**Kick-off: remote-controlled toy humanoid robot**

Our brand needs a walking toy robot for children from three years. It has a gripping claw on one arm and a dummy cannon on the other, and comes with a handset and a charging lead. We sell it; contract factories build it. Any competent toy factory must be able to make and assemble it with ordinary equipment and hand tools. Plan for 100,000 sets a year.

**What it must do**
- Roll, turn and walk with its feet taking turns, always upright, on smooth indoor floors, at 0.1 m/s or more when rolling.
- Swing its arms as it walks, speak and light its eyes.
- Keep any pose a child gives its head, shoulders, elbows and claw. The claw holds 20 g.
- Play for one hour on one 3.7 V lithium cell, charged from a 5 V USB-A port.

**Limits**
- Robot, arms hanging, at any point of its step: 310 mm high, 240 mm wide, 130 mm deep.
- Robot mass: 550 g at most.
- Handset: within 150 x 95 x 32 mm, twenty commands with one press each, two AA cells (14.5 x 50.5 mm).

**Safety**
- EN 71-1: the head withstands a twist of 0.34 N·m, and trim on the feet a pull of 90 N.
- EN IEC 62115: cells are reached only with a tool, and the covers keep their screws.
- A parent can change the robot's cell without opening its body.

**Cost**
- The packed set leaves the factory at no more than 12 US dollars, for a shelf price near 50. If a function can share a drive with another, I expect it to.

Materials, processes and suppliers are open. Please come back with a layout, the sums behind it, and a plain list of what still needs testing.

**Design reasoning**

**Walking without balancing**

The hard demand is a humanoid that steps but never falls, at 12 dollars a set. A true biped needs several servos in each leg and a balance sensor, which that price rules out. A single trolley with fixed legs is cheap, but its feet can't take turns. I make each boot its own powered trolley and let the boots drag the legs along. Driven together they roll the robot, driven in turn they walk it, and driven against each other they turn it.

Each boot stands on two driven wheels 25 mm behind the knee axis and a free roller 38 mm ahead of it. The heel of the sole rides 2 mm above the floor, 17 mm behind the wheel axle, and catches a backward tip.

Free hips and knees would let the body fold, so each leg is a parallelogram. A link as long as the thigh (43.7 mm between pivots) runs 12.5 mm behind it, and keeps sole and torso parallel. Both legs could still lean the same way together. A rocker across the pelvis stops that: its bar runs in forks 11 mm above the hip axis, so one thigh goes back as the other comes forward, and the torso stays midway.

The depth limit sets the stride. A boot is 95 mm long. At ±12° of hip swing the feet stand 18 mm apart and span 113 mm, and the claw arm, swung back, makes it 116 mm; at ±25° the feet alone would span 132 mm. I stop the hips at ±12°.

The rocker's worst case is a child holding the torso while both boots spin. At 550 g (5.4 N) and a friction of 0.8, the floor gives 4.3 N, or 2.16 N a boot. At each fork that is 2.16 × 43.7 / 11 ≈ 8.6 N. A 3 mm acetal bar, free for 15 mm, would give by 0.9 mm, nearly 5° of hip. In steel it gives 0.03 mm, even counted from the bar's middle, so the bar is steel with an acetal post moulded round it.

**The drive in the boot**

On a 24 mm wheel, 0.1 m/s is 80 rpm. A 130-size brushed motor turns at 11,000 rpm on 3.7 V. Three 3:1 stages would leave 0.5 m/s, too fast for this tall body; five would leave 57 mm/s. Four give 81:1, 136 rpm and 171 mm/s unloaded.

The motor gives 0.4 mN·m at its best point and 1.7 stalled behind its fuse. With 65% through the gears, that is 21 and 90 mN·m at the axle. Rolling drag of a tenth of the weight needs 0.54 × 12 = 6.5 mN·m, even from one boot alone. Stalled, a boot could push with 90 / 12 = 7.5 N, more than the robot's weight, so against a wall the tyres slip first. If a child blocks the wheels, the last gear's teeth take 90 / 7.5 = 12 N, or 12 / (2.4 × 0.5 × 0.3) ≈ 33 MPa; acetal yields at about 60. I therefore leave out a slip clutch.

Gears are moulded acetal, module 0.5, on 2 mm steel pins and the wheel axle, in a closed ABS case. Case and lid are the same in both boots, which saves two moulds.

**Arms, neck and claw**

Motors in the shoulders would double the motor count. Instead a push rod from each hip lever works a crank at the shoulder, and each arm swings about 14° against its own leg. Between crank and arm sits a 24-tooth wheel with a sprung leaf. It keeps the child's pose to the nearest 15° and clicks over at an estimated 90 mN·m. Held level, the claw arm needs about 50 mN·m for itself (an estimate) and 0.2 N × 122 mm = 24 mN·m for its load.

Neck, elbows and fingers need steady friction. Plastic squeezed on plastic relaxes, so dry O-rings of 1.5 mm cord, squeezed by a fifth, do the braking.

The neck is a 9 mm tube with a 4 mm bore for the two eye wires, split lengthwise between the helmet halves. One half alone, counted as a bar of 10.2 × 2.5 mm, sees 340 / (0.28 × 10.2 × 2.5²) ≈ 19 MPa under 0.34 N·m; ABS bears about 25 MPa in shear. A 5.6 mm bore would leave walls of 1.7 mm, and one half alone would see 340 / (0.3 × 11.5 × 1.7²) ≈ 34 MPa. Lugs stop the head at ±45°, so the wires can't wind up. The stopping lug takes 340 / 8 = 43 N on 1.9 × 1.9 mm, or 12 MPa. The neck's sharp corner at its flange can double the 19 MPa, so it must be rounded.

**Shells that any toy factory can mould**

At 100,000 a year nearly everything visible is injection moulded. Shells are ABS with walls of mostly 1.5 mm; 2 mm would add a third to the heaviest group of parts, against a 550 g limit. Helmet, torso, pods and arms part into front and back, with neck, shoulder and elbow bearings in the parting plane. Each half then carries half a bearing and needs no side core. Thighs and boots part into inner and outer for the same straight pull. Walls draft by 1.2°, and window flanks lean by 3° where the mould's halves shut on each other.

Levers, links and wheels are acetal, which runs on ABS without oil. The visor is smoked polycarbonate, the tyres TPE, and the wheel axles cold-headed steel.

The ankle discs face the 90 N pull. Glue depends on the worker, so a washer-head screw holds each from inside. Its 4.4 mm of full thread sees 90 / (π × 2.2 × 4.4) ≈ 3 MPa of the 25 that ABS bears in shear, and its head presses on the boot with about 9 MPa, where ABS yields at about 40.

**Wires, cell and handset**

I buy the motors, a 0.5 Ah pouch cell, a 28 mm speaker, the charging socket and lead, screws, pins and O-rings. Motor leads run through the hollow hip trunnions and down the thighs, with slack at hip and knee. The slot through trunnion and lever is sized for the motor's plug, so nothing is soldered in the leg.

The cell lies in a pocket in the back, with its plug beside it, under a cover with two captive screws. The body stays shut when the cell is changed.

The handset has one silicone sheet with twenty keys, each with a carbon pill over a printed contact. Twenty separate switches and caps would cost more and take longer to fit.

**Putting it together**

Each leg is stacked from its outer side: outer boot with drive, outer thigh, link, inner thigh, inner boot, hip box, lever and rod. The hip boxes are screwed together round the rocker. Boards, legs, arms and head are then laid into the torso front, the leads are plugged in, and the back closes with six screws. Every screw has a 2.2 mm thread. For repair, the same six open the body.

**Against the brief**

Size is met: about 280 mm high, 215 mm wide and 116 mm deep at full stride. The handset is met at 135 × 84 × 27.4 mm, with twenty keys. I estimate 450 g for the robot and 570 g for the whole set; the first mouldings must be weighed.

Rolling speed works out at 171 × (1 - 0.4 / 1.7) ≈ 130 mm/s at the motor's best load, and play time at 0.5 Ah / 0.45 A = 1.1 h. Both are to be tested. So are walking, with its arm swing, and turning, since the tyres scrub in a turn. Staying upright isn't shown: the centre of mass has to be worked out, and from it how gently the motors must start and stop. Speech, eye lights and USB charging are provided for, and need testing on the first boards.

The claw's three fingers squeeze with about 0.7 N, which at a friction of 0.3 holds 0.4 N against the 0.2 N asked. That and the held poses are to be tested; the shoulders hold only in steps of 15°, which misses "any pose", and the acetal leaf stays loaded at rest and may creep. A dry O-ring brake must replace wheel and leaf, and crank and shaft will change with it. The level claw arm asks 50 + 24 = 74 mN·m of it, but the 50 is an estimate, so it has to be sized for 100 and tested. Through rod and lever the arm also pushes each boot with 74 × 10 / 8.5 / (2 × 43.7) ≈ 1 N; if the resting gears yield, the legs need a brake too. The ankle discs are met by the sum above. The head torque isn't shown until the neck's corner is rounded, and it is still to be tested. The staked and glued trim elsewhere is outside the foot requirement, but I'd pull it too. Captive screws, tool-only access and a cell change with the body shut are met in the layout, and the standard's own tests remain. Whether any toy factory can build it is to be confirmed with several of them.

Cost is not costed; parts, moulds and labour have to be priced against the 12 dollars before any mould is ordered. Two motors for legs and arms, timed steps without encoders, shared gear cases and the one-piece key sheet serve it.

I accept one weak spot, as the brief asks for smooth floors: the roller's guard clears the floor by only 0.9 mm, so rugs will stop the robot. The rest stays open. Timed steps drift as the cell runs down, and must be corrected for its voltage. Pushed by hand, the gear trains are driven backward, and must outlast that in a test or get a slip clutch. With the play in its pivots, the claw arm can brush the hip cap in walking, so the arms must move outward; the width limit leaves 12 mm a side. Some seats and screw bosses still have sharp inside corners, where a hard drop may start cracks. They can't stay, since a broken shell can cut a child or bare the cell: these corners must be rounded, and the first robots drop-tested. How far each can be rounded before it fouls what sits in it has to be worked out.

The model below still has the stepped shoulders, the close-set arms and the sharp corners. The corners hold up its release for the child's safety, and the shoulders and arms because the brief asks for any pose and for arms that swing.

design.py (build123d, millimetres) builds the pieces and their assembly, and ends with product, the parts list, where each made piece names the folder of its shop programs. Its other words: bodies: what moves as one, the first standing still; joins: how the copies of a body hold; joints: a tree, each at 0 in the pose drawn; stops: copies that meet at the end of a range; loops: pins that close a linkage; couples: gears, screws, belts and cables; rolls: how it runs on the floor; cables: drawn only; order: each copy with the way it comes from, and how far; show: about six seconds of the product at work; along: threaded on before the wire is fixed; beside: lies by the product; bends: pressed aside as the other moves; yearly: how many are made in a year; spec: the ratings, loads, sizes and flows of such a product; drives: what moves each axis; tools: tool points with their payload. Part 1 of 4:

FILE: design.py
"""Remote-controlled toy robot with a claw and a cannon, its handset and its charging lead."""

import math
from bisect import bisect
from functools import cache
from itertools import accumulate
from typing import NamedTuple

from build123d import *


# The robot faces -y and its own left is +x. Every moulding is drawn with its pull along +Z.
# Shells that part into front and back are drawn as seen from the front (X across, Y up);
# shells that part into inner and outer are drawn as seen from the side (X to the rear, Y up).

CUT, COMMON = Mode.SUBTRACT, Mode.INTERSECT
FRONT, BACK = OUTER, INNER = 0, 1

WALL = 1.5
DRAFT = 1.2  # degrees, skins and walls
RIB_DRAFT = 0.6  # degrees, ribs and bosses
SHOULDER_DRAFT = 3  # degrees, on the flanges of shafts that lie in the parting
SHUT_DRAFT = 3  # degrees, at windows where cavity and core shut on each other
COVE, ROOT = WALL / 2, 0.4  # radii in the inside corners of walls and at the roots of bosses
GATE_FLAT, GATE_POCKET = 0.6, 0.9  # a gate's vestige stands on a flat or over a pocket this deep
RIB = 1.1
PLAY = 0.25  # on the diameter of a moulded pivot
SNUG = 0.2  # the same in the legs, which keep the torso upright
GAP = 0.15  # between mouldings that lie against each other
TIGHT = 0.04  # on the diameter of what is pressed onto a knurl or against a stop
LEAD_IN = 0.3
STAKE_D, STAKE_H = 1.5, 0.4  # a heat-staked head, in stud diameters
CORD, SQUEEZE = 1.5, 0.2  # O-rings, fitted dry, brake the neck (60 mN m), an elbow (145), a finger (6.7) and the thumb (13)
RELIEF = 0.7  # raised fields
LINE_W, LINE_DEEP = 0.9, 0.4  # panel lines

# Tapping screws 2.2 x 6.5 and their bosses
SCREW_D, SCREW_L = 2.2, 6.5
PILOT_D, PILOT_DEEP, CLEAR_D, BOSS_D = 1.75, 12, 2.5, 4.5
WELL_D, WELL_OUT, WELL_FLOOR, SPIGOT = 4.7, 7, 1.5, 0.8
# The battery covers' screws are captive, as EN IEC 62115 asks: a plain neck hangs in a hole that is narrower than the thread
CAPTIVE_L, CAPTIVE_NECK, CAPTIVE_HOLE = 9.5, (1.55, 4.8), 1.8
CUP_SEAT, CUP_DEEP = 1.9, 3.1  # under the cover's face: the screw's head, the cup's bottom

KEY_D, KEY_FLATS = 5.6, 4.2  # stubs with two flats
PIN_D = 2  # steel pins and axles

# Skins. A row is (height, from, to, depth of the first half, depth of the second half, fullness).
HELMET = [(231.5, -13, 13, 19, 12, 2.1), (235, -17.5, 17.5, 22, 16.5, 2.1), (242, -20.5, 20.5, 24, 21, 2.15), (253, -22.3, 22.3, 23.5, 24, 2.2), (263, -21.5, 21.5, 20.5, 23.5, 2.2),
          (270, -18.3, 18.3, 16.5, 20, 2.1), (275, -13, 13, 11.5, 14.5, 2), (277.5, -8, 8, 7, 9, 2), (278.5, -4, 4, 3.5, 4.5, 2)]
CHEST = [(158, -30, 30, 24.5, 20, 2.3), (166, -34, 34, 27.5, 22, 2.3), (176, -39, 39, 29.5, 23.5, 2.3), (187, -42, 42, 31, 25, 2.35), (197, -47, 47, 32, 25.5, 2.5), (207, -51, 51, 31.5, 25.5, 2.9),
         (218, -52, 52, 27, 24, 3.4), (227, -50, 50, 19.5, 19.5, 3.6), (232.5, -46, 46, 13, 13.5, 3.6), (235.5, -42, 42, 6.5, 7, 3.6)]
WAIST = [(150, -24, 24, 20.5, 17.5, 2.8), (157, -24.2, 24.2, 20.5, 17.5, 2.8), (164, -29.5, 29.5, 21.5, 18.5, 2.5), (172, -35, 35, 24, 20, 2.3), (181, -37.5, 37.5, 26, 21.5, 2.2), (190, -38.5, 38.5, 28, 22.5, 2.2), (198, -39, 39, 28.5, 23, 2.2)]
PELVIS = [(117, -22, 22, 19, 17, 2.8), (122, -25, 25, 23, 20.5, 2.8), (133, -27.5, 27.5, 25.5, 22.5, 2.8), (144, -28, 28, 25.5, 22.5, 2.8), (149, -27.5, 27.5, 24, 21, 2.8), (153, -25.5, 25.5, 22.3, 19.3, 2.8), (158, -25, 25, 22, 19, 2.8)]
THIGH = [(101.8, -22, 18, 14.5, 14, 2.9), (107, -23.5, 19.5, 15, 17, 2.8), (116, -23.5, 20.5, 15, 18.5, 2.6), (126, -21.5, 21.5, 14, 18.5, 2.5), (136, -17.5, 20.5, 12, 17.5, 2.5), (143, -12, 15, 9, 15, 2.4), (146.5, -7, 8.5, 5.5, 11, 2.3), (147.7, -3, 4.5, 3, 7, 2.2)]
BOOT = [(2, -45, 42, 30, 30, 2.9), (5, -47.5, 44, 32, 32, 2.9), (12, -49, 45, 33, 33, 2.9), (22, -49, 44, 32.5, 32.5, 2.8), (30, -46, 42, 31.5, 31.5, 2.45), (36, -41, 40, 30.5, 30.5, 2.2), (42, -34, 38, 29.5, 29.5, 2.1), (48, -25, 36, 28.5, 28, 2.15),
        (53, -18, 34, 27, 26.5, 2.4), (59, -16, 32, 25, 24.5, 2.5), (68, -17, 28, 21.5, 22, 2.6), (80, -19.5, 23, 16, 20, 2.7), (89, -22, 20.5, 14.5, 19.5, 2.8), (96, -22, 20, 14.5, 19.5, 2.8)]
# The pod's rows run outward along the shoulder axis, from and to are heights
POD = [(34.5, 207.5, 237.5, 15, 15, 2), (38, 203.2, 241.8, 19.3, 19.3, 2), (43, 199.2, 245.8, 23.3, 23.3, 2), (50, 196.1, 248.9, 26.4, 26.4, 2), (57.5, 195.2, 249.8, 27, 27, 2), (66, 196, 249.3, 26, 26, 2),
       (74, 200, 246.5, 23, 23, 2), (81, 208, 242, 18, 18, 2), (86, 218, 237.5, 11.5, 11.5, 2), (88.5, 225, 234.5, 6, 6, 2)]
# The upper arm's rows and the forearms' outlines (radius, height) count from the elbow and from the collar
STEM = [(-38.5, 3.5, 17.5, 6, 6.5, 2), (-35, 2.2, 18.8, 7, 8, 2), (-29, 1.9, 19.1, 6.8, 10, 2), (-24, 1.5, 18.8, 6, 10.3, 2), (-19, -0.8, 17.6, 7.5, 10, 2), (-13, -5, 15.5, 9.5, 10, 2), (-7, -7.5, 13, 10, 10, 2)]
CLAW_ARM = [(11.2, -4.3), (17, -9), (21, -16.5), (23, -27), (23.3, -40), (22.8, -51), (22, -59)]
CANNON_ARM = [(11.2, -3.3), (17.3, -7.5), (21, -16), (22.7, -27), (23, -42), (22, -55), (19.8, -64.5)]

# Axes
SHOULDER_Z, HIP_Z, KNEE_Z = 222.5, 134, 90.5
ELBOW = (70, 215)
THIGH_X, BOOT_X = 39, 42.5
STRIDE, HIP_SWING = 5, 12
THIGH_L = (HIP_Z - KNEE_Z) / math.cos(math.radians(STRIDE))
NECK_SWING = 45
SHOULDER_RANGE = (-120, 60)  # between the stops in the torso
ELBOW_STRAIGHT, ELBOW_BEND = 16, 60  # the upper arm leans back by ELBOW_STRAIGHT at its stop
LEFT_ELBOW, RIGHT_ELBOW = 10, 0

# Head
EAR_Z, EAR_D, EAR_FLANGE_D, EAR_SEAT_X, EAR_FLANGE = 254, 19.5, 21.8, 18.6, 1.2
HELMET_SCREWS = [(0, 270.5), (0, 237.8)]
VISOR = [(0, 241.5), (9, 242), (15, 243), (16.6, 246), (17.2, 256.5), (14.8, 263), (8.5, 264.6), (0, 265)]
VISOR_T, VISOR_FOOT = 2.7, 12
HELMET_CREST, CREST_CHANNEL = [(0, 271.8), (1.6, 271.8), (3, 275.2), (6, 274.6), (9, 276), (9, 282)], (-3.3, 278.9, 3.3, 283)
CHIN = [(0, 230), (5.3, 230), (3.1, 240.6)]
NECK_D, NECK_BORE, NECK_FLANGE_D, NECK_LUG_R, NECK_LUG = 9, 4, 13.6, 9, 15
NECK_FLANGE, NECK_RING = (219.2, 221.1), 228.8
MASK = (14, 244.5, 262.5)  # half width, bottom, top
EYE = [(2.5, 254.5), (11, 255.5), (11.5, 260), (2.5, 258.5)]
EYE_SCREWS = [(-8, 250.2), (8, 250.2)]
BOARD_T = 1.6
EYE_BOARD = (-15, 244.5, 15, 262.5)

# Torso
ARMOUR = [(0, 161), (9, 162.5), (16, 167.5), (20.5, 174), (24.5, 180.5), (34, 187), (43, 189.7), (60, 190), (60, 242), (22, 242), (19.5, 230.9), (0, 230.7)]
BRIEFS = [(2, 118.7), (4.5, 119.1), (9, 121.2), (10, 122.8), (11.5, 130), (14, 137), (17.5, 143.5), (24.5, 150), (32, 150.5), (32, 156.5)]
BRIEFS_TRUE = 19  # the depth at which the leaning flanks have that outline
STRIPE = [(17.2, 204.8), (26, 219.6), (36, 221.2), (33.6, 238), (27.7, 238), (27.5, 234), (14, 211.2), (7.3, 211.9), (5.8, 210)]
SHIELD = [(0, 170.8), (4, 171.8), (8.2, 175.5), (11.5, 180.5), (14, 186), (16.4, 194.5), (17.5, 203.4), (12, 206.6), (5, 209), (0, 209.6)]
BIB = [(0, 214.2), (5.5, 214.8), (10, 216.8), (15.2, 222), (18.4, 229)]
COLLAR = [(0, 222.2), (5, 223), (9, 225.3), (13, 229)]
PELVIS_RIB = [(0, 120.5), (3.1, 120.5), (2, 130), (2.2, 141)]
BUCKLE = [(0, 143.6), (3.2, 143.6), (10.3, 148), (7.6, 154.3)]
BUCKLE_LINE = [(2.7, 147), (6.2, 150), (2.3, 152.6)]
TRIM_T = 1.25
TRIM_RIBS = [[(42, 175.6), (31, 176.6), (22, 179.6)], [(40, 171.2), (27, 173.2), (19, 176.6)], [(36, 166.4), (25, 169), (17, 172.4)]]
TRIM_PEGS, TRIM_SEAT, PEG_D = [(-18.5, 164.5), (18.5, 164.5)], (9.5, 7.5), 3
KNOB_Z, KNOB_D = 168.5, 8
SENSOR_Z, SENSOR_PITCH, SENSOR_D = 197, 10.2, 7.2
POWER_Z, POWER_R, POWER_TOP = 177.7, 5.5, 31.6
BADGE_Z, BADGE_TOP = 206.8, 33.2
BADGE = [(-4.3, -3.8), (4.3, -3.8), (5.1, 3.8), (-5.1, 3.8)]
POD_CENTRE_X, SOCKET_R = 57.5, 28.1
# Inside the torso
TORSO_SCREWS = [(side * x, z) for x, z in ((8, 153.1), (33.5, 193.5), (11.8, 226.8)) for side in (-1, 1)]
BULKHEAD_X, BEARING_X, BEARING_W, SOCKET_X = 30.9, 30.6, 3.2, 32.8
SENSOR_BOARD, SENSOR_BOARD_TOP, SENSOR_SCREWS = (-15, 172, 15, 212), 21, [(-10.5, 186), (10.5, 186)]
MAIN_BOARD, MAIN_BOARD_SEAT, MAIN_SCREWS = (-22, 168, 22, 218), 12.6, [(-18.3, 188), (18.3, 188)]
MAIN_NOTCH = (19.8, 208)  # the corners that make room for the cranks
MAIN_PLUGS = {"left motor": (-11.5, 172), "sensors": (0, 171.5), "right motor": (11.5, 172), "speaker": (16, 202.4), "cell": (-11, 197.7), "charge": (-9.9, 211.5), "eyes": (-2.4, 211.5)}
SENSOR_PLUG, EYE_PLUG, HANDSET_PLUG = (0, 181), (0, 256), (28, 55)
SWITCH_H, SWITCH_TRAVEL, BUTTON_FLANGE, BUTTON_PLAY = 5, 0.25, 1.2, 0.3
SHROUD_FOOT, SHROUD_SEAT = SENSOR_BOARD_TOP + 0.1, 29.4
CELL_X, CELL_Z, CELL, CELL_FLOOR, PACK_TOP = 5.4, 207.5, (37, 25, 6), 20.3, 28.9
CELL_PAD = (30, 20, 1.5)  # foam, squeezed by the cover
CELL_POCKET = (-24.4, CELL_Z - 13, 24.4, CELL_Z + 13)
CELL_SCREWS = [(-29.3, CELL_Z), (29.3, CELL_Z)]
CELL_COVER, CELL_TONGUE = (26.3, 14.5), (33.7, 4.4)  # half widths and half heights
# Beside the cell lies the JST PH socket of a short lead from the main board; the slot under it passes that lead's plug
CELL_SOCKET, CELL_SOCKET_AT, CELL_PLUG, CELL_PLUG_IN = (9.4, 10, 6), (-19.6, 205.3), (7.8, 6.9, 4.5), 4.4
CELL_WAY = (-24, CELL_POCKET[1], -15.2, CELL_POCKET[1] + 4.7)
SPEAKER_D = 28  # outside diameter
SPEAKER_H = 5  # depth over all
SPEAKER_RIM = 2  # width of the gasket on the rim
SPEAKER_RIM_H = 0.6  # gasket thickness
SPEAKER_TRAY = 2.6  # basket depth, rim to floor
SPEAKER_FLOOR = 22  # diameter of the basket's floor
SPEAKER_CUP = 13.5  # magnet cup diameter
SPEAKER_VENT = 2.2  # vents in the floor
SPEAKER_Z, SPEAKER_SEAT, SPEAKER_LIP = 176.5, 14.5, SPEAKER_RIM_H + 0.8
SPEAKER_SCREWS = [(-16.8, SPEAKER_Z), (16.8, SPEAKER_Z)]
JACK_AT, JACK_W, JACK_L, JACK_FRONT, JACK_NOSE_D, JACK_NOSE = (21.3, 186.4), 6.4, 9, 22.8, 5.2, 1.4
JACK_SCREW, JACK_SPINE = (JACK_AT[0], 195), 3.2  # an arm of the speaker clamp backs the socket, between its tags

# Shoulder drive
SHAFT_D, SHAFT_HEAD, SHAFT_X = 9, 12, (19.5, 26.2, 36.1, 38.1)  # its end, shoulder, head and back
DETENT_TEETH, DETENT_R, DETENT_DEEP, DETENT_W, DETENT_RIM = 24, 5.9, 0.65, 6, 0.9
LEAF_SPAN, LEAF_T, LEAF_AT, LEAF_PRELOAD = 27, 1.6, 6.6, 0.45  # 10.5 N on a tooth's tip: the arm clicks on at 90 mN m
STOP_R, STOP_LUG, STOP_X = 10.8, 60, (32.6, 34.1)  # the pod's lug: its radius, its angle, and where it overlaps the torso's stops
CRANK_R, CRANK_X, CRANK_T = 8.5, 28.7, 2.3
LEVER_R, LEVER_X, LEVER_T, LEVER_HUB = 10, 20.7, 2.4, 9.2
ROD_X, ROD_T, ROD_PIN_D, ROD_EYE_D = 15.7, 2.4, 3.9, 7.4
ROD_FLOAT = 2.8  # it slides inward on its lower pin while the arm is laid in; then a rib of the back keeps it on the crank
ROD_L = math.hypot(LEVER_R + CRANK_R, SHOULDER_Z - HIP_Z)
ROCKER_UP, ROCKER_BAR, ROCKER_PIN_D = 11, (3, 44), 3.2
FORK_W, FORK_R, FORK_LAND, FORK_FLARE = 8.6, (8.9, 12.6), 0.9, 20
ROCKER_R = LEVER_X - FORK_LAND / 2

# Arms
BALL_R = 17
MOUTH = [(61.5, 188), (74, 217), (98, 234)]
POD_SCREWS = [(49.2, 202.2), (60, 240.5)]
CREST_X, CREST_W, CREST_R, CREST_CENTRE = (42, 80.5), 15, 36, (60, 216.8)
CREST_PEGS, CREST_FOOT = (50, 71), 238
STUB_D, STUB_BORE, STUB_FLANGE_D, STUB_FLANGE, STUB_LUG_R, STUB_LUG = 14, 7.6, 16.4, (-27.4, -24.2), 11.6, 24
STUB_RING = -BALL_R - 1
UPPER_SCREWS = [(4, -4)]
CROSS_PIN, CROSS_PIN_D, CROSS_PIN_DOWN, FOREARM_TILT = (10.5, -35), 5.6, 8.5, 16
COLLAR_D, COLLAR_BORE = 22, 18.6
STEM_WALL, COLLAR_PADS = 2.5, (8.6, 8.1)  # the pads keep the forearm from rocking on its cross pin
FOREARM_SCREWS = [(0, -18), (0, -46)]
SIDE_BOSS_D, SIDE_BOSS_X = 13, 26.8
CLAW_BOSS_Z, CLAW_ARM_L, CANNON_BOSS_Z, CANNON_ARM_L = -32.5, 57, -28, 62.5
CLAW_LINE = [(7.8, -6.5), (7.4, -12), (5.8, -17.6), (-2.4, -21.3), (-8.5, -24.2), (-10, -28), (-9, -56)]
CANNON_LINES = [[(19, -8), (15.3, -8), (13, -11), (13.3, -25), (11.2, -27)], [(24, -55), (14.3, -55.6), (12.2, -52)]]
ARROW = [(0, -60.3), (7.5, -55), (12, -47.5), (13.6, -42.4), (13.6, -40.6), (8, -37.3), (7.8, -30.2), (9.8, -28.5), (7.6, -20.7), (4.6, -28.3), (2.7, -45), (0, -52)]
ARROW_FIELD = [(0, -61), (8, -55.5), (12.6, -47.7), (14.4, -40.6), (8.6, -37), (8.4, -30.6), (10.4, -28.8), (7.5, -15), (0, -8)]
ARROW_PEGS, ARROW_PEG_D, ARROW_SEAT, ARROW_FOOT = [(-7.5, -45), (7.5, -45)], 2.6, 18.4, 14
CANNON_D, CANNON_FLANGE_D, BARRELS, BARREL_D, BARREL_CIRCLE = 32.6, 35.4, 6, 5.8, 10
CANNON_FLATS = 33.8  # across its flange
CUFF_D, CUFF_H = 49.6, 10
WRIST = (17, 10, 12)  # the palm's peg: width, depth, width at its groove
PALM = [(-17.4, -67.2), (-18.4, -76), (-17.6, -83), (-15, -85.6), (-4.3, -85.6), (0.3, -77), (5.5, -73.8), (9, -76), (14.8, -76), (16.6, -73.6), (16.6, -67.2)]
PALM_HALF, PALM_SCREWS = 9.8, [(-2.5, -72)]
PALM_LINES, PALM_PLATE = [[(-2.3, -68.2), (-5.2, -75.2)], [(8.2, -68.2), (5.3, -72.4)]], [(-17, -68.6), (-18.6, -69.6), (-19.4, -76), (-19, -79.5), (-17.4, -80.2)]
CLAW_PIN_D, RING_ROOM = 3, 1.3 * CORD
KNUCKLE, FINGER_PITCH, FINGER_RANGE, FINGER_ROOT, FINGER_NECK = (-11, -79), 5.4, (-48, 12), 4.4, 25
FINGER = [(-3.6, -14.5), (3.6, -20.7), (10.6, -23.8), (15.7, -23.7), (21.4, -24.5), (23.3, -20.8), (21, -17.7), (14.8, -19.2), (11.8, -17.5), (6.2, -13.8)]
THUMB_AT, THUMB_RANGE, THUMB_ROOT, THUMB_NECK, THUMB_W = (11.5, -72), (-28, 7), 3.6, 30, 9
THUMB = [(-3.2, -7), (-1, -11.5), (-4.6, -16), (-1.6, -19.5), (4.4, -20.5), (8.6, -12), (6.6, -7.5)]

# Pelvis and legs
HIP_BOX, HIP_BOX_X = (-19.5, 122, 18, 149.5), 28
HIP_FLANGE = (1.6, 1.8, 129, 141)  # thick, proud, from, to
HIP_SCREWS, HIP_EAR_D, HIP_BOSS = [(-15, 151.4), (13.6, 151.4)], 6.8, 4  # they join the two boxes
TRUNNION_D, TRUNNION_BORE, TRUNNION_DEEP, TRUNNION_DRAFT, SLEEVE_D = 15, 11.4, 2, 1, 18.2  # a tube through the inner thigh, seated in the outer one
PLUG_WAY = (6.8, 5.6)  # the motor's JST PH plug, 5.8 x 4.5, passes through trunnion and lever
LEVER_SCREWS = [(0, -5.15), (0, 5.15)]
LINK_Y, LINK_DOWN, LINK_X, LINK_T, LINK_W = 12.5, 3, 33.4, 3, 5.6  # its pins lie behind and below hip and knee
LINK_PIN_D, LINK_LOW_D, LINK_EYE, LINK_BOSS_D = 6, 5.6, 1.9, 7.4
LINK_ROOT = (6.4, -16.5, 21)  # width, middle and half angle of the upper pin's root, which is also the hip's stop
THIGH_SCREWS = [(-11, 126.5), (-9.8, 93)]  # behind the hip box and inside the boot
CAP_PEGS, CAP_SEAT = [(-1, 136), (0, 111)], 9
THIGH_NOTCH = [(-30, 114.7), (-4, 120.2), (4, 120.2), (30, 114.7), (30, 160), (-30, 160)]
TONGUE, TONGUE_H = [(-12.5, 105), (-15.5, 92, 10), (-7, 82.5, 6), (6.3, 82.5, 6), (6.3, 105)], (10, 5.3)
HIP_CAP, HIP_CAP_T = [(-4, 143.3), (-13.5, 137.5), (-11, 127), (-9, 117), (-9, 106.5), (-3, 103.7), (5, 103.7), (9, 108), (9, 120), (11, 135), (6, 142.5)], 1.7
CAP_RIM, CAP_VENT = (1.2, 0.6), [(-2.3, 136.5), (3.5, 136.5), (3, 140.5), (-1.8, 140.8)]
KNEE_D, KNEE_H, KNEE_SLOT_H = 20, (18, 22), (6.9, 12)
BOOT_SCREWS = [(0, KNEE_Z), (-37, 13.8), (37.3, 25)]
BAND = [(-52, 32.5), (-37, 33), (-28, 26.5), (-26.5, 21.5), (-16, 19), (-9, 11), (50, 12), (50, 24), (14, 26), (0, 29), (1, 21), (-7, 20.5), (-13, 27), (-20, 30.5), (-26.5, 30.5), (-32, 38.5), (-48, 39.5)]
INSTEP_LINE = [(-19.8, 54.6), (-18.2, 51.5), (-21, 44.2), (-17.9, 37.7), (-9, 31.3)]
INSTEP_STRIP, INSTEP_HALF = [(-19, 50.2), (-33, 37.5), (-42, 39), (-22, 53.5)], 7
BOOT_LINES = [[(-29.5, 25), (-39, 24), (-52, 18.5)], [(-39, 22.7), (-41.8, 14.7), (-46.3, 13.6), (-47, 19.4)], INSTEP_LINE, [(-25, 89.5), (-11.5, 91.5)]]
# On the steep flanks of toe and instep a line's lower lip is a flat ledge
BOOT_LEDGES = [[(-46.2, 13, 14.1), (-47, 19.4, 11.1)], [(-21, 44.2, 19.5), (-20.1, 46.6, 16.7), (-19.1, 49.1, 12.1), (-18.2, 51.8, 2.5)]]
ANKLE, ANKLE_D, ANKLE_SEAT, ANKLE_H = (12, 37.3), 26, 28.2, 7
ANKLE_BOSS = 4  # a screw holds each disc from inside
ROLLER_GUARD = [(-45.6, 3.4), (-42.6, 0.9), (-30, 0.9), (-26.5, 3.4)]

# Foot drive: 130 motor, four greased stages of 10 to 30 teeth, two wheels
MODULE, PINION_TEETH, WHEEL_TEETH, SHIFT, BACKLASH = 0.5, 10, 30, 0.3, 0.12
GEAR_W, AXLE_GEAR_W, PINION_W, GEAR_STEP, HUB_D = 2, 2.4, 3, 2.5, 3.9
WHEEL_D, WHEEL_W, RIM_D, TYRE_BORE, WHEEL_X = 24, 5, 19, 18.5, 15.95
TYRE_CHAMFER = 1.2  # on its outer edge, which runs beside the heel's wall
MOTOR_AT, GEARS_AT, AXLE_AT = (-9, 30), [(-1, 24), (7, 18), (17, 18)], (25, WHEEL_D / 2)
CASE_WALL, CASE_ROOM, CASE_HALF, DRUM_D = 1.2, 11, 15.7, 15
CASE = [(-26.5, 13.5, 3.6), (-3, 7.4, 8), (34.6, 0.5, 9.5), (34.6, 22, 8), (18, 36, 4), (3, 39.6, 6), (-17, 40.5, 6), (-23, 34.5, 6)]
CASE_SCREWS, CASE_MOUNTS, MOUNT_D = [(-5, 13.2), (6.5, 32.8)], [(-21.3, 18.3), (15.5, 31)], 3.8
MOTOR_D, MOTOR_FLATS, MOTOR_L, MOTOR_BOSS_D, MOTOR_SHAFT_L = 20.1, 15.1, 25, 6.1, 9
ROLLER_AT, ROLLER_W = (-38, 4.6), 10
BLIND = 0.8  # the floor that stops a wheel or a pinion on the end of its shaft
AXLE_L, AXLE_SEAT_D, AXLE_COLLAR, AXLE_HUB = 2 * (WHEEL_X + WHEEL_W - BLIND), 2.3, (3.4, 1), 3
RATIO = (WHEEL_TEETH / PINION_TEETH) ** 4

# Handset
HANDSET_W, HANDSET_H, HANDSET_FRONT, HANDSET_BACK, HANDSET_WALL = 135, 84, 7, 11, 1.8
HANDSET_AT, HANDSET_TURN = (26.5, -95), -32  # the middle of its face on the floor
PANEL = (-51.7, 11.5, 51.7, 72.5)
CLUSTER = (30, 52.5)
KEY_TOP, SHEET_T = 8.4, 1
WEB_W, WEB_T, KEY_TRAVEL = 0.75, 0.3, 0.4  # 2 N a key
PILL, VENT = (3.5, 0.5), (1.2, 0.3)
KEY_ROWS = (22, 31.7)
HANDSET_BOARD = (-52, 13, 52, 73)
HANDSET_SCREWS = [(x, y) for x in (-59.5, 59.5) for y in (9, 75)]
HANDSET_PEGS = [(-47.5, 33), (47.5, 33)]
HANDSET_POSTS = [(x, y) for x in (-44, 44) for y in (18, 43, 68)] + [(-13, 60), (13, 60)]
BAY, BAY_FLOOR, BAY_TOP = (-28, 12, 28, 42), 2.5, 19  # two AA cells, IEC LR6
BAY_SCREWS = [(-33, 27), (33, 27)]
BAY_DOOR = (-37.5, 10.5, 37.5, 43.5)
AA_D, AA_L, AA_ROWS, CONTACT_T = 14.3, 50.3, (19.6, 34.4), 0.4
CONTACT_W, BRIDGE_W, CONTACT_UP, CONTACT_SLOT, CONTACT_LIP = 11, 26, 5, 0.6, 1.3  # the plates slide down behind lips


def polar(r, angle, about=(0, 0)):
    return about[0] + r * math.cos(math.radians(angle)), about[1] + r * math.sin(math.radians(angle))


def both(points):
    """A symmetric outline from its half at +X, given from the bottom up."""
    return [*points, *((-p[0], *p[1:]) for p in reversed(points) if p[0])]


def flipped(points):
    return [(-p[0], *p[1:]) for p in points]


def oblong(x0, y0, x1, y1, r=0):
    return [(x0, y0, r), (x1, y0, r), (x1, y1, r), (x0, y1, r)]


def inset(points, by):
    """The outline (x, y, corner radius) moved inward."""
    ring = list(zip(points[-1:] + points[:-1], points, points[1:] + points[:1]))
    way = math.copysign(1, sum(p[0] * q[1] - q[0] * p[1] for _, p, q in ring))
    moved = []
    for o, p, q in ring:
        a, b = (Vector(*p[:2]) - Vector(*o[:2])).normalized(), (Vector(*q[:2]) - Vector(*p[:2])).normalized()
        shift = Vector(-a.Y - b.Y, a.X + b.X) * (way * by / (1 + a.dot(b)))
        radius = max(p[2] - by * way * math.copysign(1, a.cross(b).Z), 0.2) if len(p) > 2 and p[2] else 0
        moved.append((p[0] + shift.X, p[1] + shift.Y, radius))
    return moved


def contour(points, z=0):
    """A closed wire through (x, y) or (x, y, corner radius)."""
    corners = []
    for o, p, q in zip(points[-1:] + points[:-1], points, points[1:] + points[:1]):
        at = Vector(p[0], p[1], z)
        if len(p) > 2 and p[2]:
            a, b = (Vector(o[0], o[1], z) - at).normalized(), (Vector(q[0], q[1], z) - at).normalized()
            half = math.acos(a.dot(b)) / 2
            corners.append([at + a * (p[2] / math.tan(half)), at + (a + b).normalized() * (p[2] / math.sin(half) - p[2]), at + b * (p[2] / math.tan(half))])
        else:
            corners.append([at])
    edges = []
    for corner, following in zip(corners, corners[1:] + corners[:1]):
        edges += [Edge.make_three_point_arc(*corner)] if len(corner) == 3 else []
        edges.append(Edge.make_line(corner[-1], following[0]))
    return Wire(edges)


def prism(points, z0, z1, draft=DRAFT, true_at=None):
    """A drafted extrusion that narrows from z0 to z1 and has the outline's size at true_at (or z0)."""
    slope, true_at = math.tan(math.radians(draft)) * math.copysign(1, z1 - z0), z0 if true_at is None else true_at
    return Solid.make_loft([contour(inset(points, (z - true_at) * slope), z) for z in (z0, z1)], ruled=True)


def stroke(path, width):
    """The outline of a band along an open path."""
    ways = [(Vector(*q) - Vector(*p)).normalized() for p, q in zip(path, path[1:])]
    sides = [Vector(-a.Y - b.Y, a.X + b.X) * (width / 2 / (1 + a.dot(b))) for a, b in zip(ways[:1] + ways, ways + ways[-1:])]
    return [(p[0] + s.X, p[1] + s.Y) for p, s in zip(path, sides)] + [(p[0] - s.X, p[1] - s.Y) for p, s in zip(path, sides)][::-1]


def rib(path, z0, z1, thick=RIB):
    """A rib along a path: its tip at z0, its root at z1."""
    return prism(stroke(path, thick), z0, z1, -RIB_DRAFT)


def post(at, d, z0, z1, draft=RIB_DRAFT):
    """A round boss or core pin of diameter d at z0 that thickens toward z1."""
    foot = Plane((at[0], at[1], z0), x_dir=(1, 0, 0), z_dir=(0, 0, z1 - z0))
    if not draft:
        return Solid.make_cylinder(d / 2, abs(z1 - z0), foot)
    return Solid.make_cone(d / 2, d / 2 + abs(z1 - z0) * math.tan(math.radians(draft)), abs(z1 - z0), foot)


def rooted(at, d, tip, root, draft=RIB_DRAFT):
    """A round boss of diameter d at its tip that runs out in a radius into the flat wall at root."""
    r, under = d / 2 + abs(root - tip) * math.tan(math.radians(draft)), root + math.copysign(0.5, root - tip)
    return turned([(0, tip), (d / 2, tip), (r, root, ROOT), (r + ROOT, root), (r + ROOT, under), (0, under)], at)


def coved(core, toward=Axis.Z, r=COVE):
    """The body of a hollow, rounded where the face at that end meets the walls."""
    end = core.faces().sort_by(toward)[-1]
    return core.solid().fillet(r, [edge for edge in end.edges() if edge.bounding_box().max.Z > 0])


def pin(at, d, z0, z1):
    return post(at, d, z0, z1, 0)


def peg(at, d, root, tip, draft=0, lead=LEAD_IN):
    """A pin with a lead-in at its tip, where its diameter is d."""
    foot = d / 2 + abs(tip - root) * math.tan(math.radians(draft))
    return turned([(0, root), (foot, root), (d / 2, tip - math.copysign(lead, tip - root)), (d / 2 - lead, tip), (0, tip)], at)


def eased(at, d, floor, mouth, draft=0, lead=LEAD_IN):
    """A bore with a lead-in at its mouth; its diameter at the floor is d."""
    r, out = d / 2 + abs(mouth - floor) * math.tan(math.radians(draft)), math.copysign(1, mouth - floor)
    return turned([(0, floor), (d / 2, floor), (r, mouth - out * lead), (r + lead + 0.05, mouth + out * 0.05), (0, mouth + out * 0.05)], at)


def turned(profile, at=(0, 0), along="Z"):
    """A body of revolution from (radius, place on the axis, corner radius) about an axis through at."""
    solid = Solid.revolve(Face(Plane.XZ * contour(profile)), 360, Axis.Z)
    way = {"Z": Rot(0, 0, 0), "X": Rot(0, 90, 0), "-X": Rot(0, -90, 0) * Rot(0, 0, 180), "Y": Rot(-90, 0, 0) * Rot(0, 0, 90)}[along]
    return Pos(*at) * way * solid


def stepped(steps, at=(0, 0), along="X", draft=SHOULDER_DRAFT, cutter=False):
    """A shaft in the parting plane from (diameter, from, to). Its shoulders are drafted by taking plastic away."""
    radii, places = [0, *(d / 2 for d, _, _ in steps), 0], [steps[0][1], *(end for _, _, end in steps)]
    profile = []
    for a, b, place in zip(radii, radii[1:], places):
        lean = (b - a) * math.tan(math.radians(draft))
        profile += [(r, place + lean * ((r == max(a, b)) - cutter)) for r in (a, b)]
    return turned(profile, at, along)


def bore(steps, at=(0, 0), along="X"):
    return stepped(steps, at, along, cutter=True)


def ring_seat(d, middle):
    """The steps of the groove that squeezes an O-ring onto a shaft."""
    return [(d + 2 * CORD * (1 - SQUEEZE), middle - 0.63 * CORD, middle + 0.63 * CORD)]


def ball(at, r):
    return Pos(*at) * Rot(0, 90, 0) * Solid.make_sphere(r)


def above(z=0):
    return Solid.make_box(600, 600, 100, Plane((-300, -300, z)))


def curve_through(rows, count):
    """Rows at even steps on curves that pass through the given ones and never overshoot them."""
    steps = [math.hypot(b[0] - a[0], max(abs(v - u) for u, v in zip(a[1:4], b[1:4]))) for a, b in zip(rows, rows[1:])]
    rates = [[(v - u) / h for u, v in zip(a, b)] for a, b, h in zip(rows, rows[1:], steps)]
    slopes = [rates[0], *([2 * p * q / (p + q) if p * q > 0 else 0 for p, q in zip(a, b)] for a, b in zip(rates, rates[1:])), rates[-1]]
    run, out = [0, *accumulate(steps)], []
    for i in range(count):
        s = i * run[-1] / (count - 1)
        k = min(bisect(run, s) - 1, len(steps) - 1)
        t, h = (s - run[k]) / steps[k], steps[k]
        out.append([(1 + 2 * t) * (1 - t) ** 2 * a + t * (1 - t) ** 2 * h * p + t * t * (3 - 2 * t) * b + t * t * (t - 1) * h * q for a, b, p, q in zip(rows[k], rows[k + 1], slopes[k], slopes[k + 1])])
    return out


def sunk(rows, depth):
    """The rows of the surface that lies depth under the skin (over it, if negative)."""
    fine, out = curve_through(rows, 900), []
    low, high = fine[0][0], fine[-1][0]
    inner, outer = (max, min) if depth > 0 else (min, max)
    for row in fine[::15] + fine[-1:]:
        v = low + 0.97 * depth + (row[0] - low) * (1 - 1.94 * depth / (high - low))
        near = [(r, math.copysign(math.sqrt(depth**2 - (r[0] - v) ** 2), depth)) for r in fine if abs(r[0] - v) < abs(depth)]
        out.append((v, inner(r[1] + d for r, d in near), outer(r[2] - d for r, d in near), outer(r[3] - d for r, d in near), row[4]))
    return out


def section(v, u0, u1, depth, n, tilt, skirt):
    """Half a superellipse across the skin; it begins a skirt below the parting and leans by the draft."""
    middle, half, high = (u0 + u1) / 2, (u1 - u0) / 2, depth + skirt
    lean = math.tan(math.radians(DRAFT)) * high
    turns = [k * math.pi / 400 for k in range(401)]
    rise = [math.sin(t) ** (2 / n) if 0 < k < 400 else 0 for k, t in enumerate(turns)]
    fine = [(middle + (half - lean * r) * math.copysign(abs(math.cos(t)) ** (2 / n), math.cos(t)), high * r - skirt) for t, r in zip(turns, rise)]
    run = [0, *accumulate(math.dist(a, b) for a, b in zip(fine, fine[1:]))]
    spots = [(bisect(run, s := run[-1] * k / 12) - 1, s) for k in range(1, 12)]
    flat = [fine[0], *([a + (b - a) * (s - run[i]) / (run[i + 1] - run[i]) for a, b in zip(fine[i], fine[i + 1])] for i, s in spots), fine[-1]]
    points = [Vector(u, v + tilt * h, h) for u, h in flat]
    ways = [Vector(-lean, way * high * tilt, way * high).normalized() * (run[-1] / 12) for way in (1, -1)]
    return Wire([Edge.make_spline(points, ways, parameters=list(range(13)), scale=False), Edge.make_line(points[-1], points[0])])


def skin(table, half=0, depth=0, count=22):
    """One half of a sculpted body, or the body that lies depth inside it."""
    rows = [(*r[:3], r[3 + half], r[5]) for r in table]
    rows = curve_through(sunk(rows, depth) if depth else rows, count)
    slope = math.tan(math.radians(DRAFT))
    return Solid.make_loft([section(*r, slope * (1 - 2 * k / (count - 1)), 0.8 + 0.15 * depth) for k, r in enumerate(rows)])


def barrel(outline, depth=0):
    """A forearm's body about Y, or the body that lies depth inside it."""
    curve = Edge.make_spline([Vector(r, v) for r, v in outline])
    points = [curve.position_at(k / 8) + curve.tangent_at(k / 8).rotate(Axis.Z, -90) * depth for k in range(9)]
    top, bottom = Vector(0, points[0].Y), Vector(0, points[-1].Y)
    face = Face(Wire([Edge.make_spline(points), Edge.make_line(points[-1], bottom), Edge.make_line(bottom, top), Edge.make_line(top, points[0])]))
    return Rot(0, 90, 0) * Solid.revolve(face, 360, Axis.Y)


def fan(at, r, a0, a1):
    return [at, *(polar(r, a0 + (a1 - a0) * k / 6, at) for k in range(7))]


def sector(r, a0, a1, start, end, at=(0, 0), along="X", cutter=False):
    """A wedge about an axis in the parting plane; its angles rise from the parting."""
    wedge = prism(fan((0, 0), 2 * r, a0, a1), start - 1, end + 1, 0) & stepped([(2 * r, start, end)], along="Z", cutter=cutter)
    way = {"X": Plane((0, 0, 0), x_dir=(0, 1, 0), z_dir=(1, 0, 0)), "Y": Plane((0, 0, 0), x_dir=(-1, 0, 0), z_dir=(0, 1, 0))}[along]
    return Pos(*at) * Location(way) * wedge


def arc_band(about, r, width, middle, half, z0, z1):
    """A piece of a ring, half degrees either side of middle, that narrows from z0 to z1."""
    lean = abs(z1 - z0) * math.tan(math.radians(RIB_DRAFT))
    ring = turned([(r - width / 2, z0), (r + width / 2, z0), (r + width / 2 - lean, z1), (r - width / 2 + lean, z1)], about)
    return ring & prism(fan(about, 2 * r, middle - half, middle + half), z0, z1, RIB_DRAFT)


def keyed(z0, z1, grow=0, at=(0, 0)):
    """The stub with two flats that carries a lever or a wheel."""
    flats = prism(oblong(at[0] - KEY_D, at[1] - (KEY_FLATS + grow) / 2, at[0] + KEY_D, at[1] + (KEY_FLATS + grow) / 2), z0, z1, 0)
    return peg(at, KEY_D + grow, z0, z1) & flats


def fields(raised, outlines, true_at):
    """Reliefs: what the outlines cut out of a body that stands proud of the skin."""
    return [solid for points in outlines for solid in (raised & prism(points, -2, 40, RIB_DRAFT, true_at)).solids()]


def lines(floor, paths):
    """Cutters for panel lines: narrow bands down to a body that lies under the skin."""
    return [max((prism(stroke(path, LINE_W), -0.4, 40, -RIB_DRAFT, 16) - floor).solids(), key=lambda solid: solid.volume) for path in paths]


def ledge(points):
    """A cutter for the lip at -X of a panel line, down to these points."""
    lean = [-1, *(0 for _ in points[2:]), 1]
    return Solid.make_loft([Wire.make_polygon([(x, y, z), (x - 2, y, z), (x - 2, y + way, 40), (x, y + way, 40)]) for (x, y, z), way in zip(points, lean)])


def pilot(at, mouth, end):
    """The drafted core hole for a tapping screw."""
    return post(at, PILOT_D, mouth, end, -RIB_DRAFT)


def add_bosses(places, tip=0, deep=PILOT_DEEP):
    """In a hollow: bosses that stand down to tip. Those that reach the parting go on as spigots."""
    add([post(at, BOSS_D, tip, 40) for at in places], mode=CUT)
    add([pilot(at, tip - (0.1 if tip else SPIGOT + 0.1), tip + deep) for at in places])


def round_roots(hollow, r=ROOT):
    """In a hollow: a radius where the ribs, bosses or walls that were last set in it meet the shell."""
    fillet([edge for edge in hollow.edges(Select.NEW) if edge.bounding_box().max.Z > GAP], r)


def add_wells(places):
    """In a hollow: the walls of the screw wells, with seats for the spigots of the other half."""
    add([post(at, WELL_OUT, 0, 40) for at in places], mode=CUT)
    add([pin(at, d, -1, end) for at in places for d, end in ((BOSS_D + GAP, SPIGOT), (CLEAR_D, SPIGOT + WELL_FLOOR + 1))])


def spigots(places):
    return [peg(at, BOSS_D, 0, -SPIGOT) - pilot(at, -SPIGOT - 0.1, 1) for at in places]


def wells(places):
    return [post(at, WELL_D, SPIGOT + WELL_FLOOR, 45) for at in places]


def gear(teeth, shift, z0, z1):
    """An involute spur gear with a tooth on +X."""
    pitch, pressure = MODULE * teeth / 2, math.radians(20)
    base, tip, root = pitch * math.cos(pressure), pitch + MODULE * (1 + shift), pitch - MODULE * (1.25 - shift)
    involute = lambda angle: math.tan(angle) - angle
    thick = MODULE * (math.pi / 2 + 2 * shift * math.tan(pressure)) - BACKLASH / 2
    half = lambda r: math.degrees(thick / 2 / pitch + involute(pressure) - involute(math.acos(min(base / r, 1))))
    low, edges = max(base, root), []
    for k in range(teeth):
        spot = lambda r, side, turn=k: Vector(*polar(r, 360 * turn / teeth + side * half(r)), z0)
        edges += [Edge.make_three_point_arc(*(spot(r, side) for r in (low, (low + tip) / 2, tip))) for side in (-1, 1)]
        edges += [Edge.make_line(spot(tip, -1), spot(tip, 1)), Edge.make_line(spot(root, 1), spot(root, -1, k + 1))]
        edges += [Edge.make_line(spot(root, side), spot(low, side)) for side in (-1, 1) if low > root]
    return Solid.extrude(Face(Wire(edges)), Vector(0, 0, z1 - z0))


class Forms(NamedTuple):
    """A moulding: the body that the cavity forms, what the core leaves hollow in it, what stands into the core, the cavity's pins that reach past the parting, what is moulded in, and the core's saddles that stand out through windows."""

    outside: Part
    hollow: Part = None
    lugs: tuple = ()
    pins: tuple = ()
    inserts: tuple = ()
    saddles: tuple = ()


def leaning(core, *outlines, parting=0):
    """Saddles: the core where it runs on past the piece, up to outlines that lean so that the cavity can shut on them."""
    return [core & prism(points, parting, parting + 30, SHUT_DRAFT) for points in outlines]


def moulded(forms):
    with BuildPart() as piece:
        add(forms.outside)
        if forms.hollow:
            add(forms.hollow, mode=CUT)
        if forms.lugs:
            add(forms.lugs)
        if forms.pins or forms.inserts:
            add([*forms.pins, *forms.inserts], mode=CUT)
    return piece.part


def studs(places, d, seat):
    """Studs as moulded: each reaches past its seat by the plastic of its head."""
    tip_d = d - 0.2
    return [post(at, tip_d, seat - (STAKE_D * d / tip_d) ** 2 * STAKE_H * d, 40) for at in places]


def add_stud_seats(places, d, seat):
    add([post(at, d + 2.8, seat, 40) for at in places], mode=CUT)
    add([post(at, d + 0.1, seat + 12, seat - 1) for at in places])


def cup_seats(places, face):
    """Cutters for a cover's cups and screws; face is the cover's outside. A loosened screw's thread lies free in the boss's counterbore."""
    floor, thread, tip = face - CUP_DEEP, face - CUP_SEAT - CAPTIVE_NECK[1], face - CUP_SEAT - CAPTIVE_L
    return [cutter for at in places for cutter in (post(at, WELL_OUT + 0.3, floor, face), post(at, CLEAR_D, thread, floor + 0.1), pilot(at, thread + 0.1, tip - 0.6))]


def cup_bosses(places, face):
    return [post(at, BOSS_D + 0.6, face - CUP_SEAT - CAPTIVE_L - 1.8, face) + post(at, WELL_OUT + 3, face - CUP_DEEP - WALL, face) for at in places]


def gate_flat(flange_d, thick):
    """A cutter for a flat at +Y on a flange that lies in a groove."""
    return prism(oblong(-flange_d / 2, flange_d / 2 - GATE_FLAT, flange_d / 2, flange_d), -1, thick, 0)


def gate_pocket(y, ledge):
    """A cutter for a pocket in the ledge under a cover's edge at +Y."""
    return prism(oblong(-3, y - 2, 3, y + GAP), ledge, ledge - GATE_POCKET)


def staked(forms, places, d, seat):
    """A moulding whose studs are melted down into heads after fitting."""
    with BuildPart() as piece:
        add(moulded(forms))
        add([pin(at, d + 1, seat - 2 * d, seat) for at in places], mode=CUT)
        add([pin(at, STAKE_D * d, seat - STAKE_H * d, seat) for at in places])
    return piece.part


def other_hand(part):
    with BuildPart() as piece:
        mirror(part, Plane.YZ)
    return piece.part


# ---------------------------------------------------------------- head


@cache
def helmet_forms(half):
    groove = (EAR_SEAT_X - 0.1, EAR_SEAT_X + EAR_FLANGE + 0.1)
    with BuildPart() as outside:
        add(skin(HELMET, half))
        add(fields(skin(HELMET, half, -1.2), [both(HELMET_CREST)], 8))
        add(prism(oblong(*CREST_CHANNEL), -2, 20, -DRAFT), mode=CUT)
        if half == FRONT:
            add(fields(skin(HELMET, half, -0.4) & prism(oblong(-9, HELMET[0][0] + 0.4, 9, 250), -2, 40), [both(CHIN)], 22))
        add([turned([(0, 14), (12.4, 14), (12.4, 20.6), (11.2, 22.4), (0, 22.4)], (0, EAR_Z), way) for way in ("X", "-X")])
        add(stepped([(NECK_FLANGE_D, *NECK_FLANGE), (NECK_D, NECK_FLANGE[1], 233)], along="Y"))
        add([sector(NECK_LUG_R, turn - NECK_LUG, turn + NECK_LUG, *NECK_FLANGE, along="Y") for turn in (0, 180)])
        add(above(), mode=COMMON)
        if half == BACK:
            add(wells(HELMET_SCREWS), mode=CUT)
    with BuildPart() as hollow:
        add(skin(HELMET, half, WALL) & prism(oblong(-17.5, 220, 17.5, 290), -2, 40, RIB_DRAFT))
        add(bore([(NECK_BORE, 215, 235)], along="Y"))
        add([bore([(17, 16, groove[0]), (EAR_FLANGE_D + PLAY, *groove), (EAR_D + PLAY, groove[1], 25)], (0, EAR_Z), way) for way in ("X", "-X")])
        if half == FRONT:
            add(prism(both(VISOR), -1, 30, RIB_DRAFT, 18))
        (add_bosses if half == FRONT else add_wells)(HELMET_SCREWS)
    return Forms(outside.part, hollow.part, spigots(HELMET_SCREWS) if half == FRONT else (), saddles=leaning(hollow.part, oblong(-23, EAR_Z - 12, 23, EAR_Z + 12)))


def make_helmet_front():
    return moulded(helmet_forms(FRONT))


def make_helmet_back():
    return moulded(helmet_forms(BACK))


@cache
def visor_forms():
    with BuildPart() as outside:
        add(skin(HELMET, FRONT, 0.1) & prism(inset(both(VISOR), 0.12), 0, 30, RIB_DRAFT, 18))
        add(fields(skin(HELMET, FRONT, WALL + 0.08), [oblong(x, 239.9, x + 7, 266.2) for x in (-11, 4)], 18))  # tabs
        add(above(VISOR_FOOT), mode=COMMON)
    hollow = skin(HELMET, FRONT, VISOR_T)
    return Forms(outside.part, hollow, saddles=leaning(hollow, oblong(-20, 238, 20, 268), parting=VISOR_FOOT))


def make_visor():
    return moulded(visor_forms())


@cache
def eye_mask_forms():
    box = oblong(-MASK[0], MASK[1], MASK[0], MASK[2], 2)
    with BuildPart() as outside:
        add(skin(HELMET, FRONT, VISOR_T + 0.08) & prism(box, 0, 30))
        add(prism(oblong(-4.2, HELMET_SCREWS[1][1] - 3.7, 4.2, HELMET_SCREWS[0][1] + 3.7, 3), 0, 1.4))
    with BuildPart() as hollow:
        add(skin(HELMET, FRONT, VISOR_T + 1.3) & prism(inset(box, 1.2), -0.5, 30, true_at=0))
        add([prism(eye, 5, 30, RIB_DRAFT, 15) for eye in (EYE, flipped(EYE))])
        add_bosses(EYE_SCREWS)
        add([pin(at, BOSS_D + PLAY, -1, 2) for at in HELMET_SCREWS])
    return Forms(outside.part, hollow.part)


def make_eye_mask():
    return moulded(eye_mask_forms())


@cache
def ear_forms():
    r = EAR_D / 2
    with BuildPart() as outside:
        add(turned([(0, 0), (EAR_FLANGE_D / 2, 0), (EAR_FLANGE_D / 2, EAR_FLANGE), (r, EAR_FLANGE), (r - 0.1, 5.8, 0.8), (7.9, 5.8), (7.7, 10.3, 2.6), (0, 10.8)]))
        add([gate_flat(EAR_FLANGE_D, EAR_FLANGE), *(pin(polar(3.6, 45 * k), 1, 10.2, 12) for k in range(8))], mode=CUT)
    return Forms(outside.part, turned([(0, -1), (r - 1.3, -1), (r - 1.4, 4.4), (6.5, 4.4), (6.3, 8.8, 1.3), (0, 9.2)]))


def make_ear():
    return moulded(ear_forms())


def bare_board(size, holes, d=CLEAR_D):
    with BuildPart() as board:
        with BuildSketch():
            with Locations(((size[0] + size[2]) / 2, (size[1] + size[3]) / 2)):
                Rectangle(size[2] - size[0], size[3] - size[1])
            with Locations(*holes):
                Circle(d / 2, mode=CUT)
        extrude(amount=BOARD_T)
    return board.part


def make_eye_board():
    return bare_board(EYE_BOARD, EYE_SCREWS)


# ---------------------------------------------------------------- torso

POWER_KEY = [polar(POWER_R, 60 * k) for k in range(6)]
BUTTON_SEAT = SENSOR_BOARD_TOP + SWITCH_H + BUTTON_FLANGE + BUTTON_PLAY

SENSORS = [(k * SENSOR_PITCH, SENSOR_Z) for k in (-1, 0, 1)]


def lifted(points, by):
    return [(p[0], p[1] + by, *p[2:]) for p in points]


def across(points):
    """A symmetric line from its half at +X, which begins in the middle."""
    return flipped(points[:0:-1]) + points


def cell_cover_outline():
    (x, y), (tip, tongue) = CELL_COVER, CELL_TONGUE
    return lifted(both([(x, -y, 3), (x, -tongue, 1), (tip, -tongue, 4), (tip, tongue, 4), (x, tongue, 1), (x, y, 3)]), CELL_Z)


def cell_bay_ribs():
    """A wall between the cell and its socket, which ends short of the cell's lead, and a sill at each end of the socket."""
    (x, z), (wide, long, _) = CELL_SOCKET_AT, CELL_SOCKET
    wall, low = x + wide / 2 + 0.1 + RIB / 2, CELL_FLOOR - 0.5
    sills = [rib([(CELL_POCKET[0] - 0.5, z + way * (long / 2 + 0.6)), (wall, z + way * (long / 2 + 0.6))], CELL_FLOOR + high, low, 1) for way, high in ((-1, 1.5), (1, 0.7))]
    return [rib([(wall, CELL_POCKET[1] - 0.5), (wall, z + long / 2 + 1.5)], CELL_FLOOR + 4, low), *sills]


def shoulder_stops(side):
    """Two ribs beside the bearing, one under the parting and one sunk by the rest of the lug's swing."""
    sunk_by, reach = SHOULDER_RANGE[1], sorted((side * BULKHEAD_X, side * STOP_X[1]))
    low, high = (r * math.cos(math.radians(sunk_by)) for r in (SHAFT_D / 2 + 0.3, STOP_R))
    way = sector(STOP_R + 0.4, -5, sunk_by, reach[0] - 1, reach[1] + 1, (0, SHOULDER_Z), cutter=True)
    upper = prism(oblong(reach[0], SHOULDER_Z + low, reach[1], SHOULDER_Z + high), SHAFT_D / 2, 40, -RIB_DRAFT) - way
    return [upper, prism(oblong(reach[0], SHOULDER_Z - STOP_R + 0.8, reach[1], SHOULDER_Z - 6.4), 0, 40, -RIB_DRAFT)]


def hip_box_notch(half):
    """Where the hip box lies in the torso."""
    deep, low, high = abs(HIP_BOX[2 * half]) + GAP, HIP_BOX[1] - GAP, HIP_BOX[3] + GAP
    return Location(Plane.YZ) * prism([(low - 0.2, -1), (high + 0.2, -1), (high, deep, 6.8), (low, deep, 6.8)], -40, 40, 0)
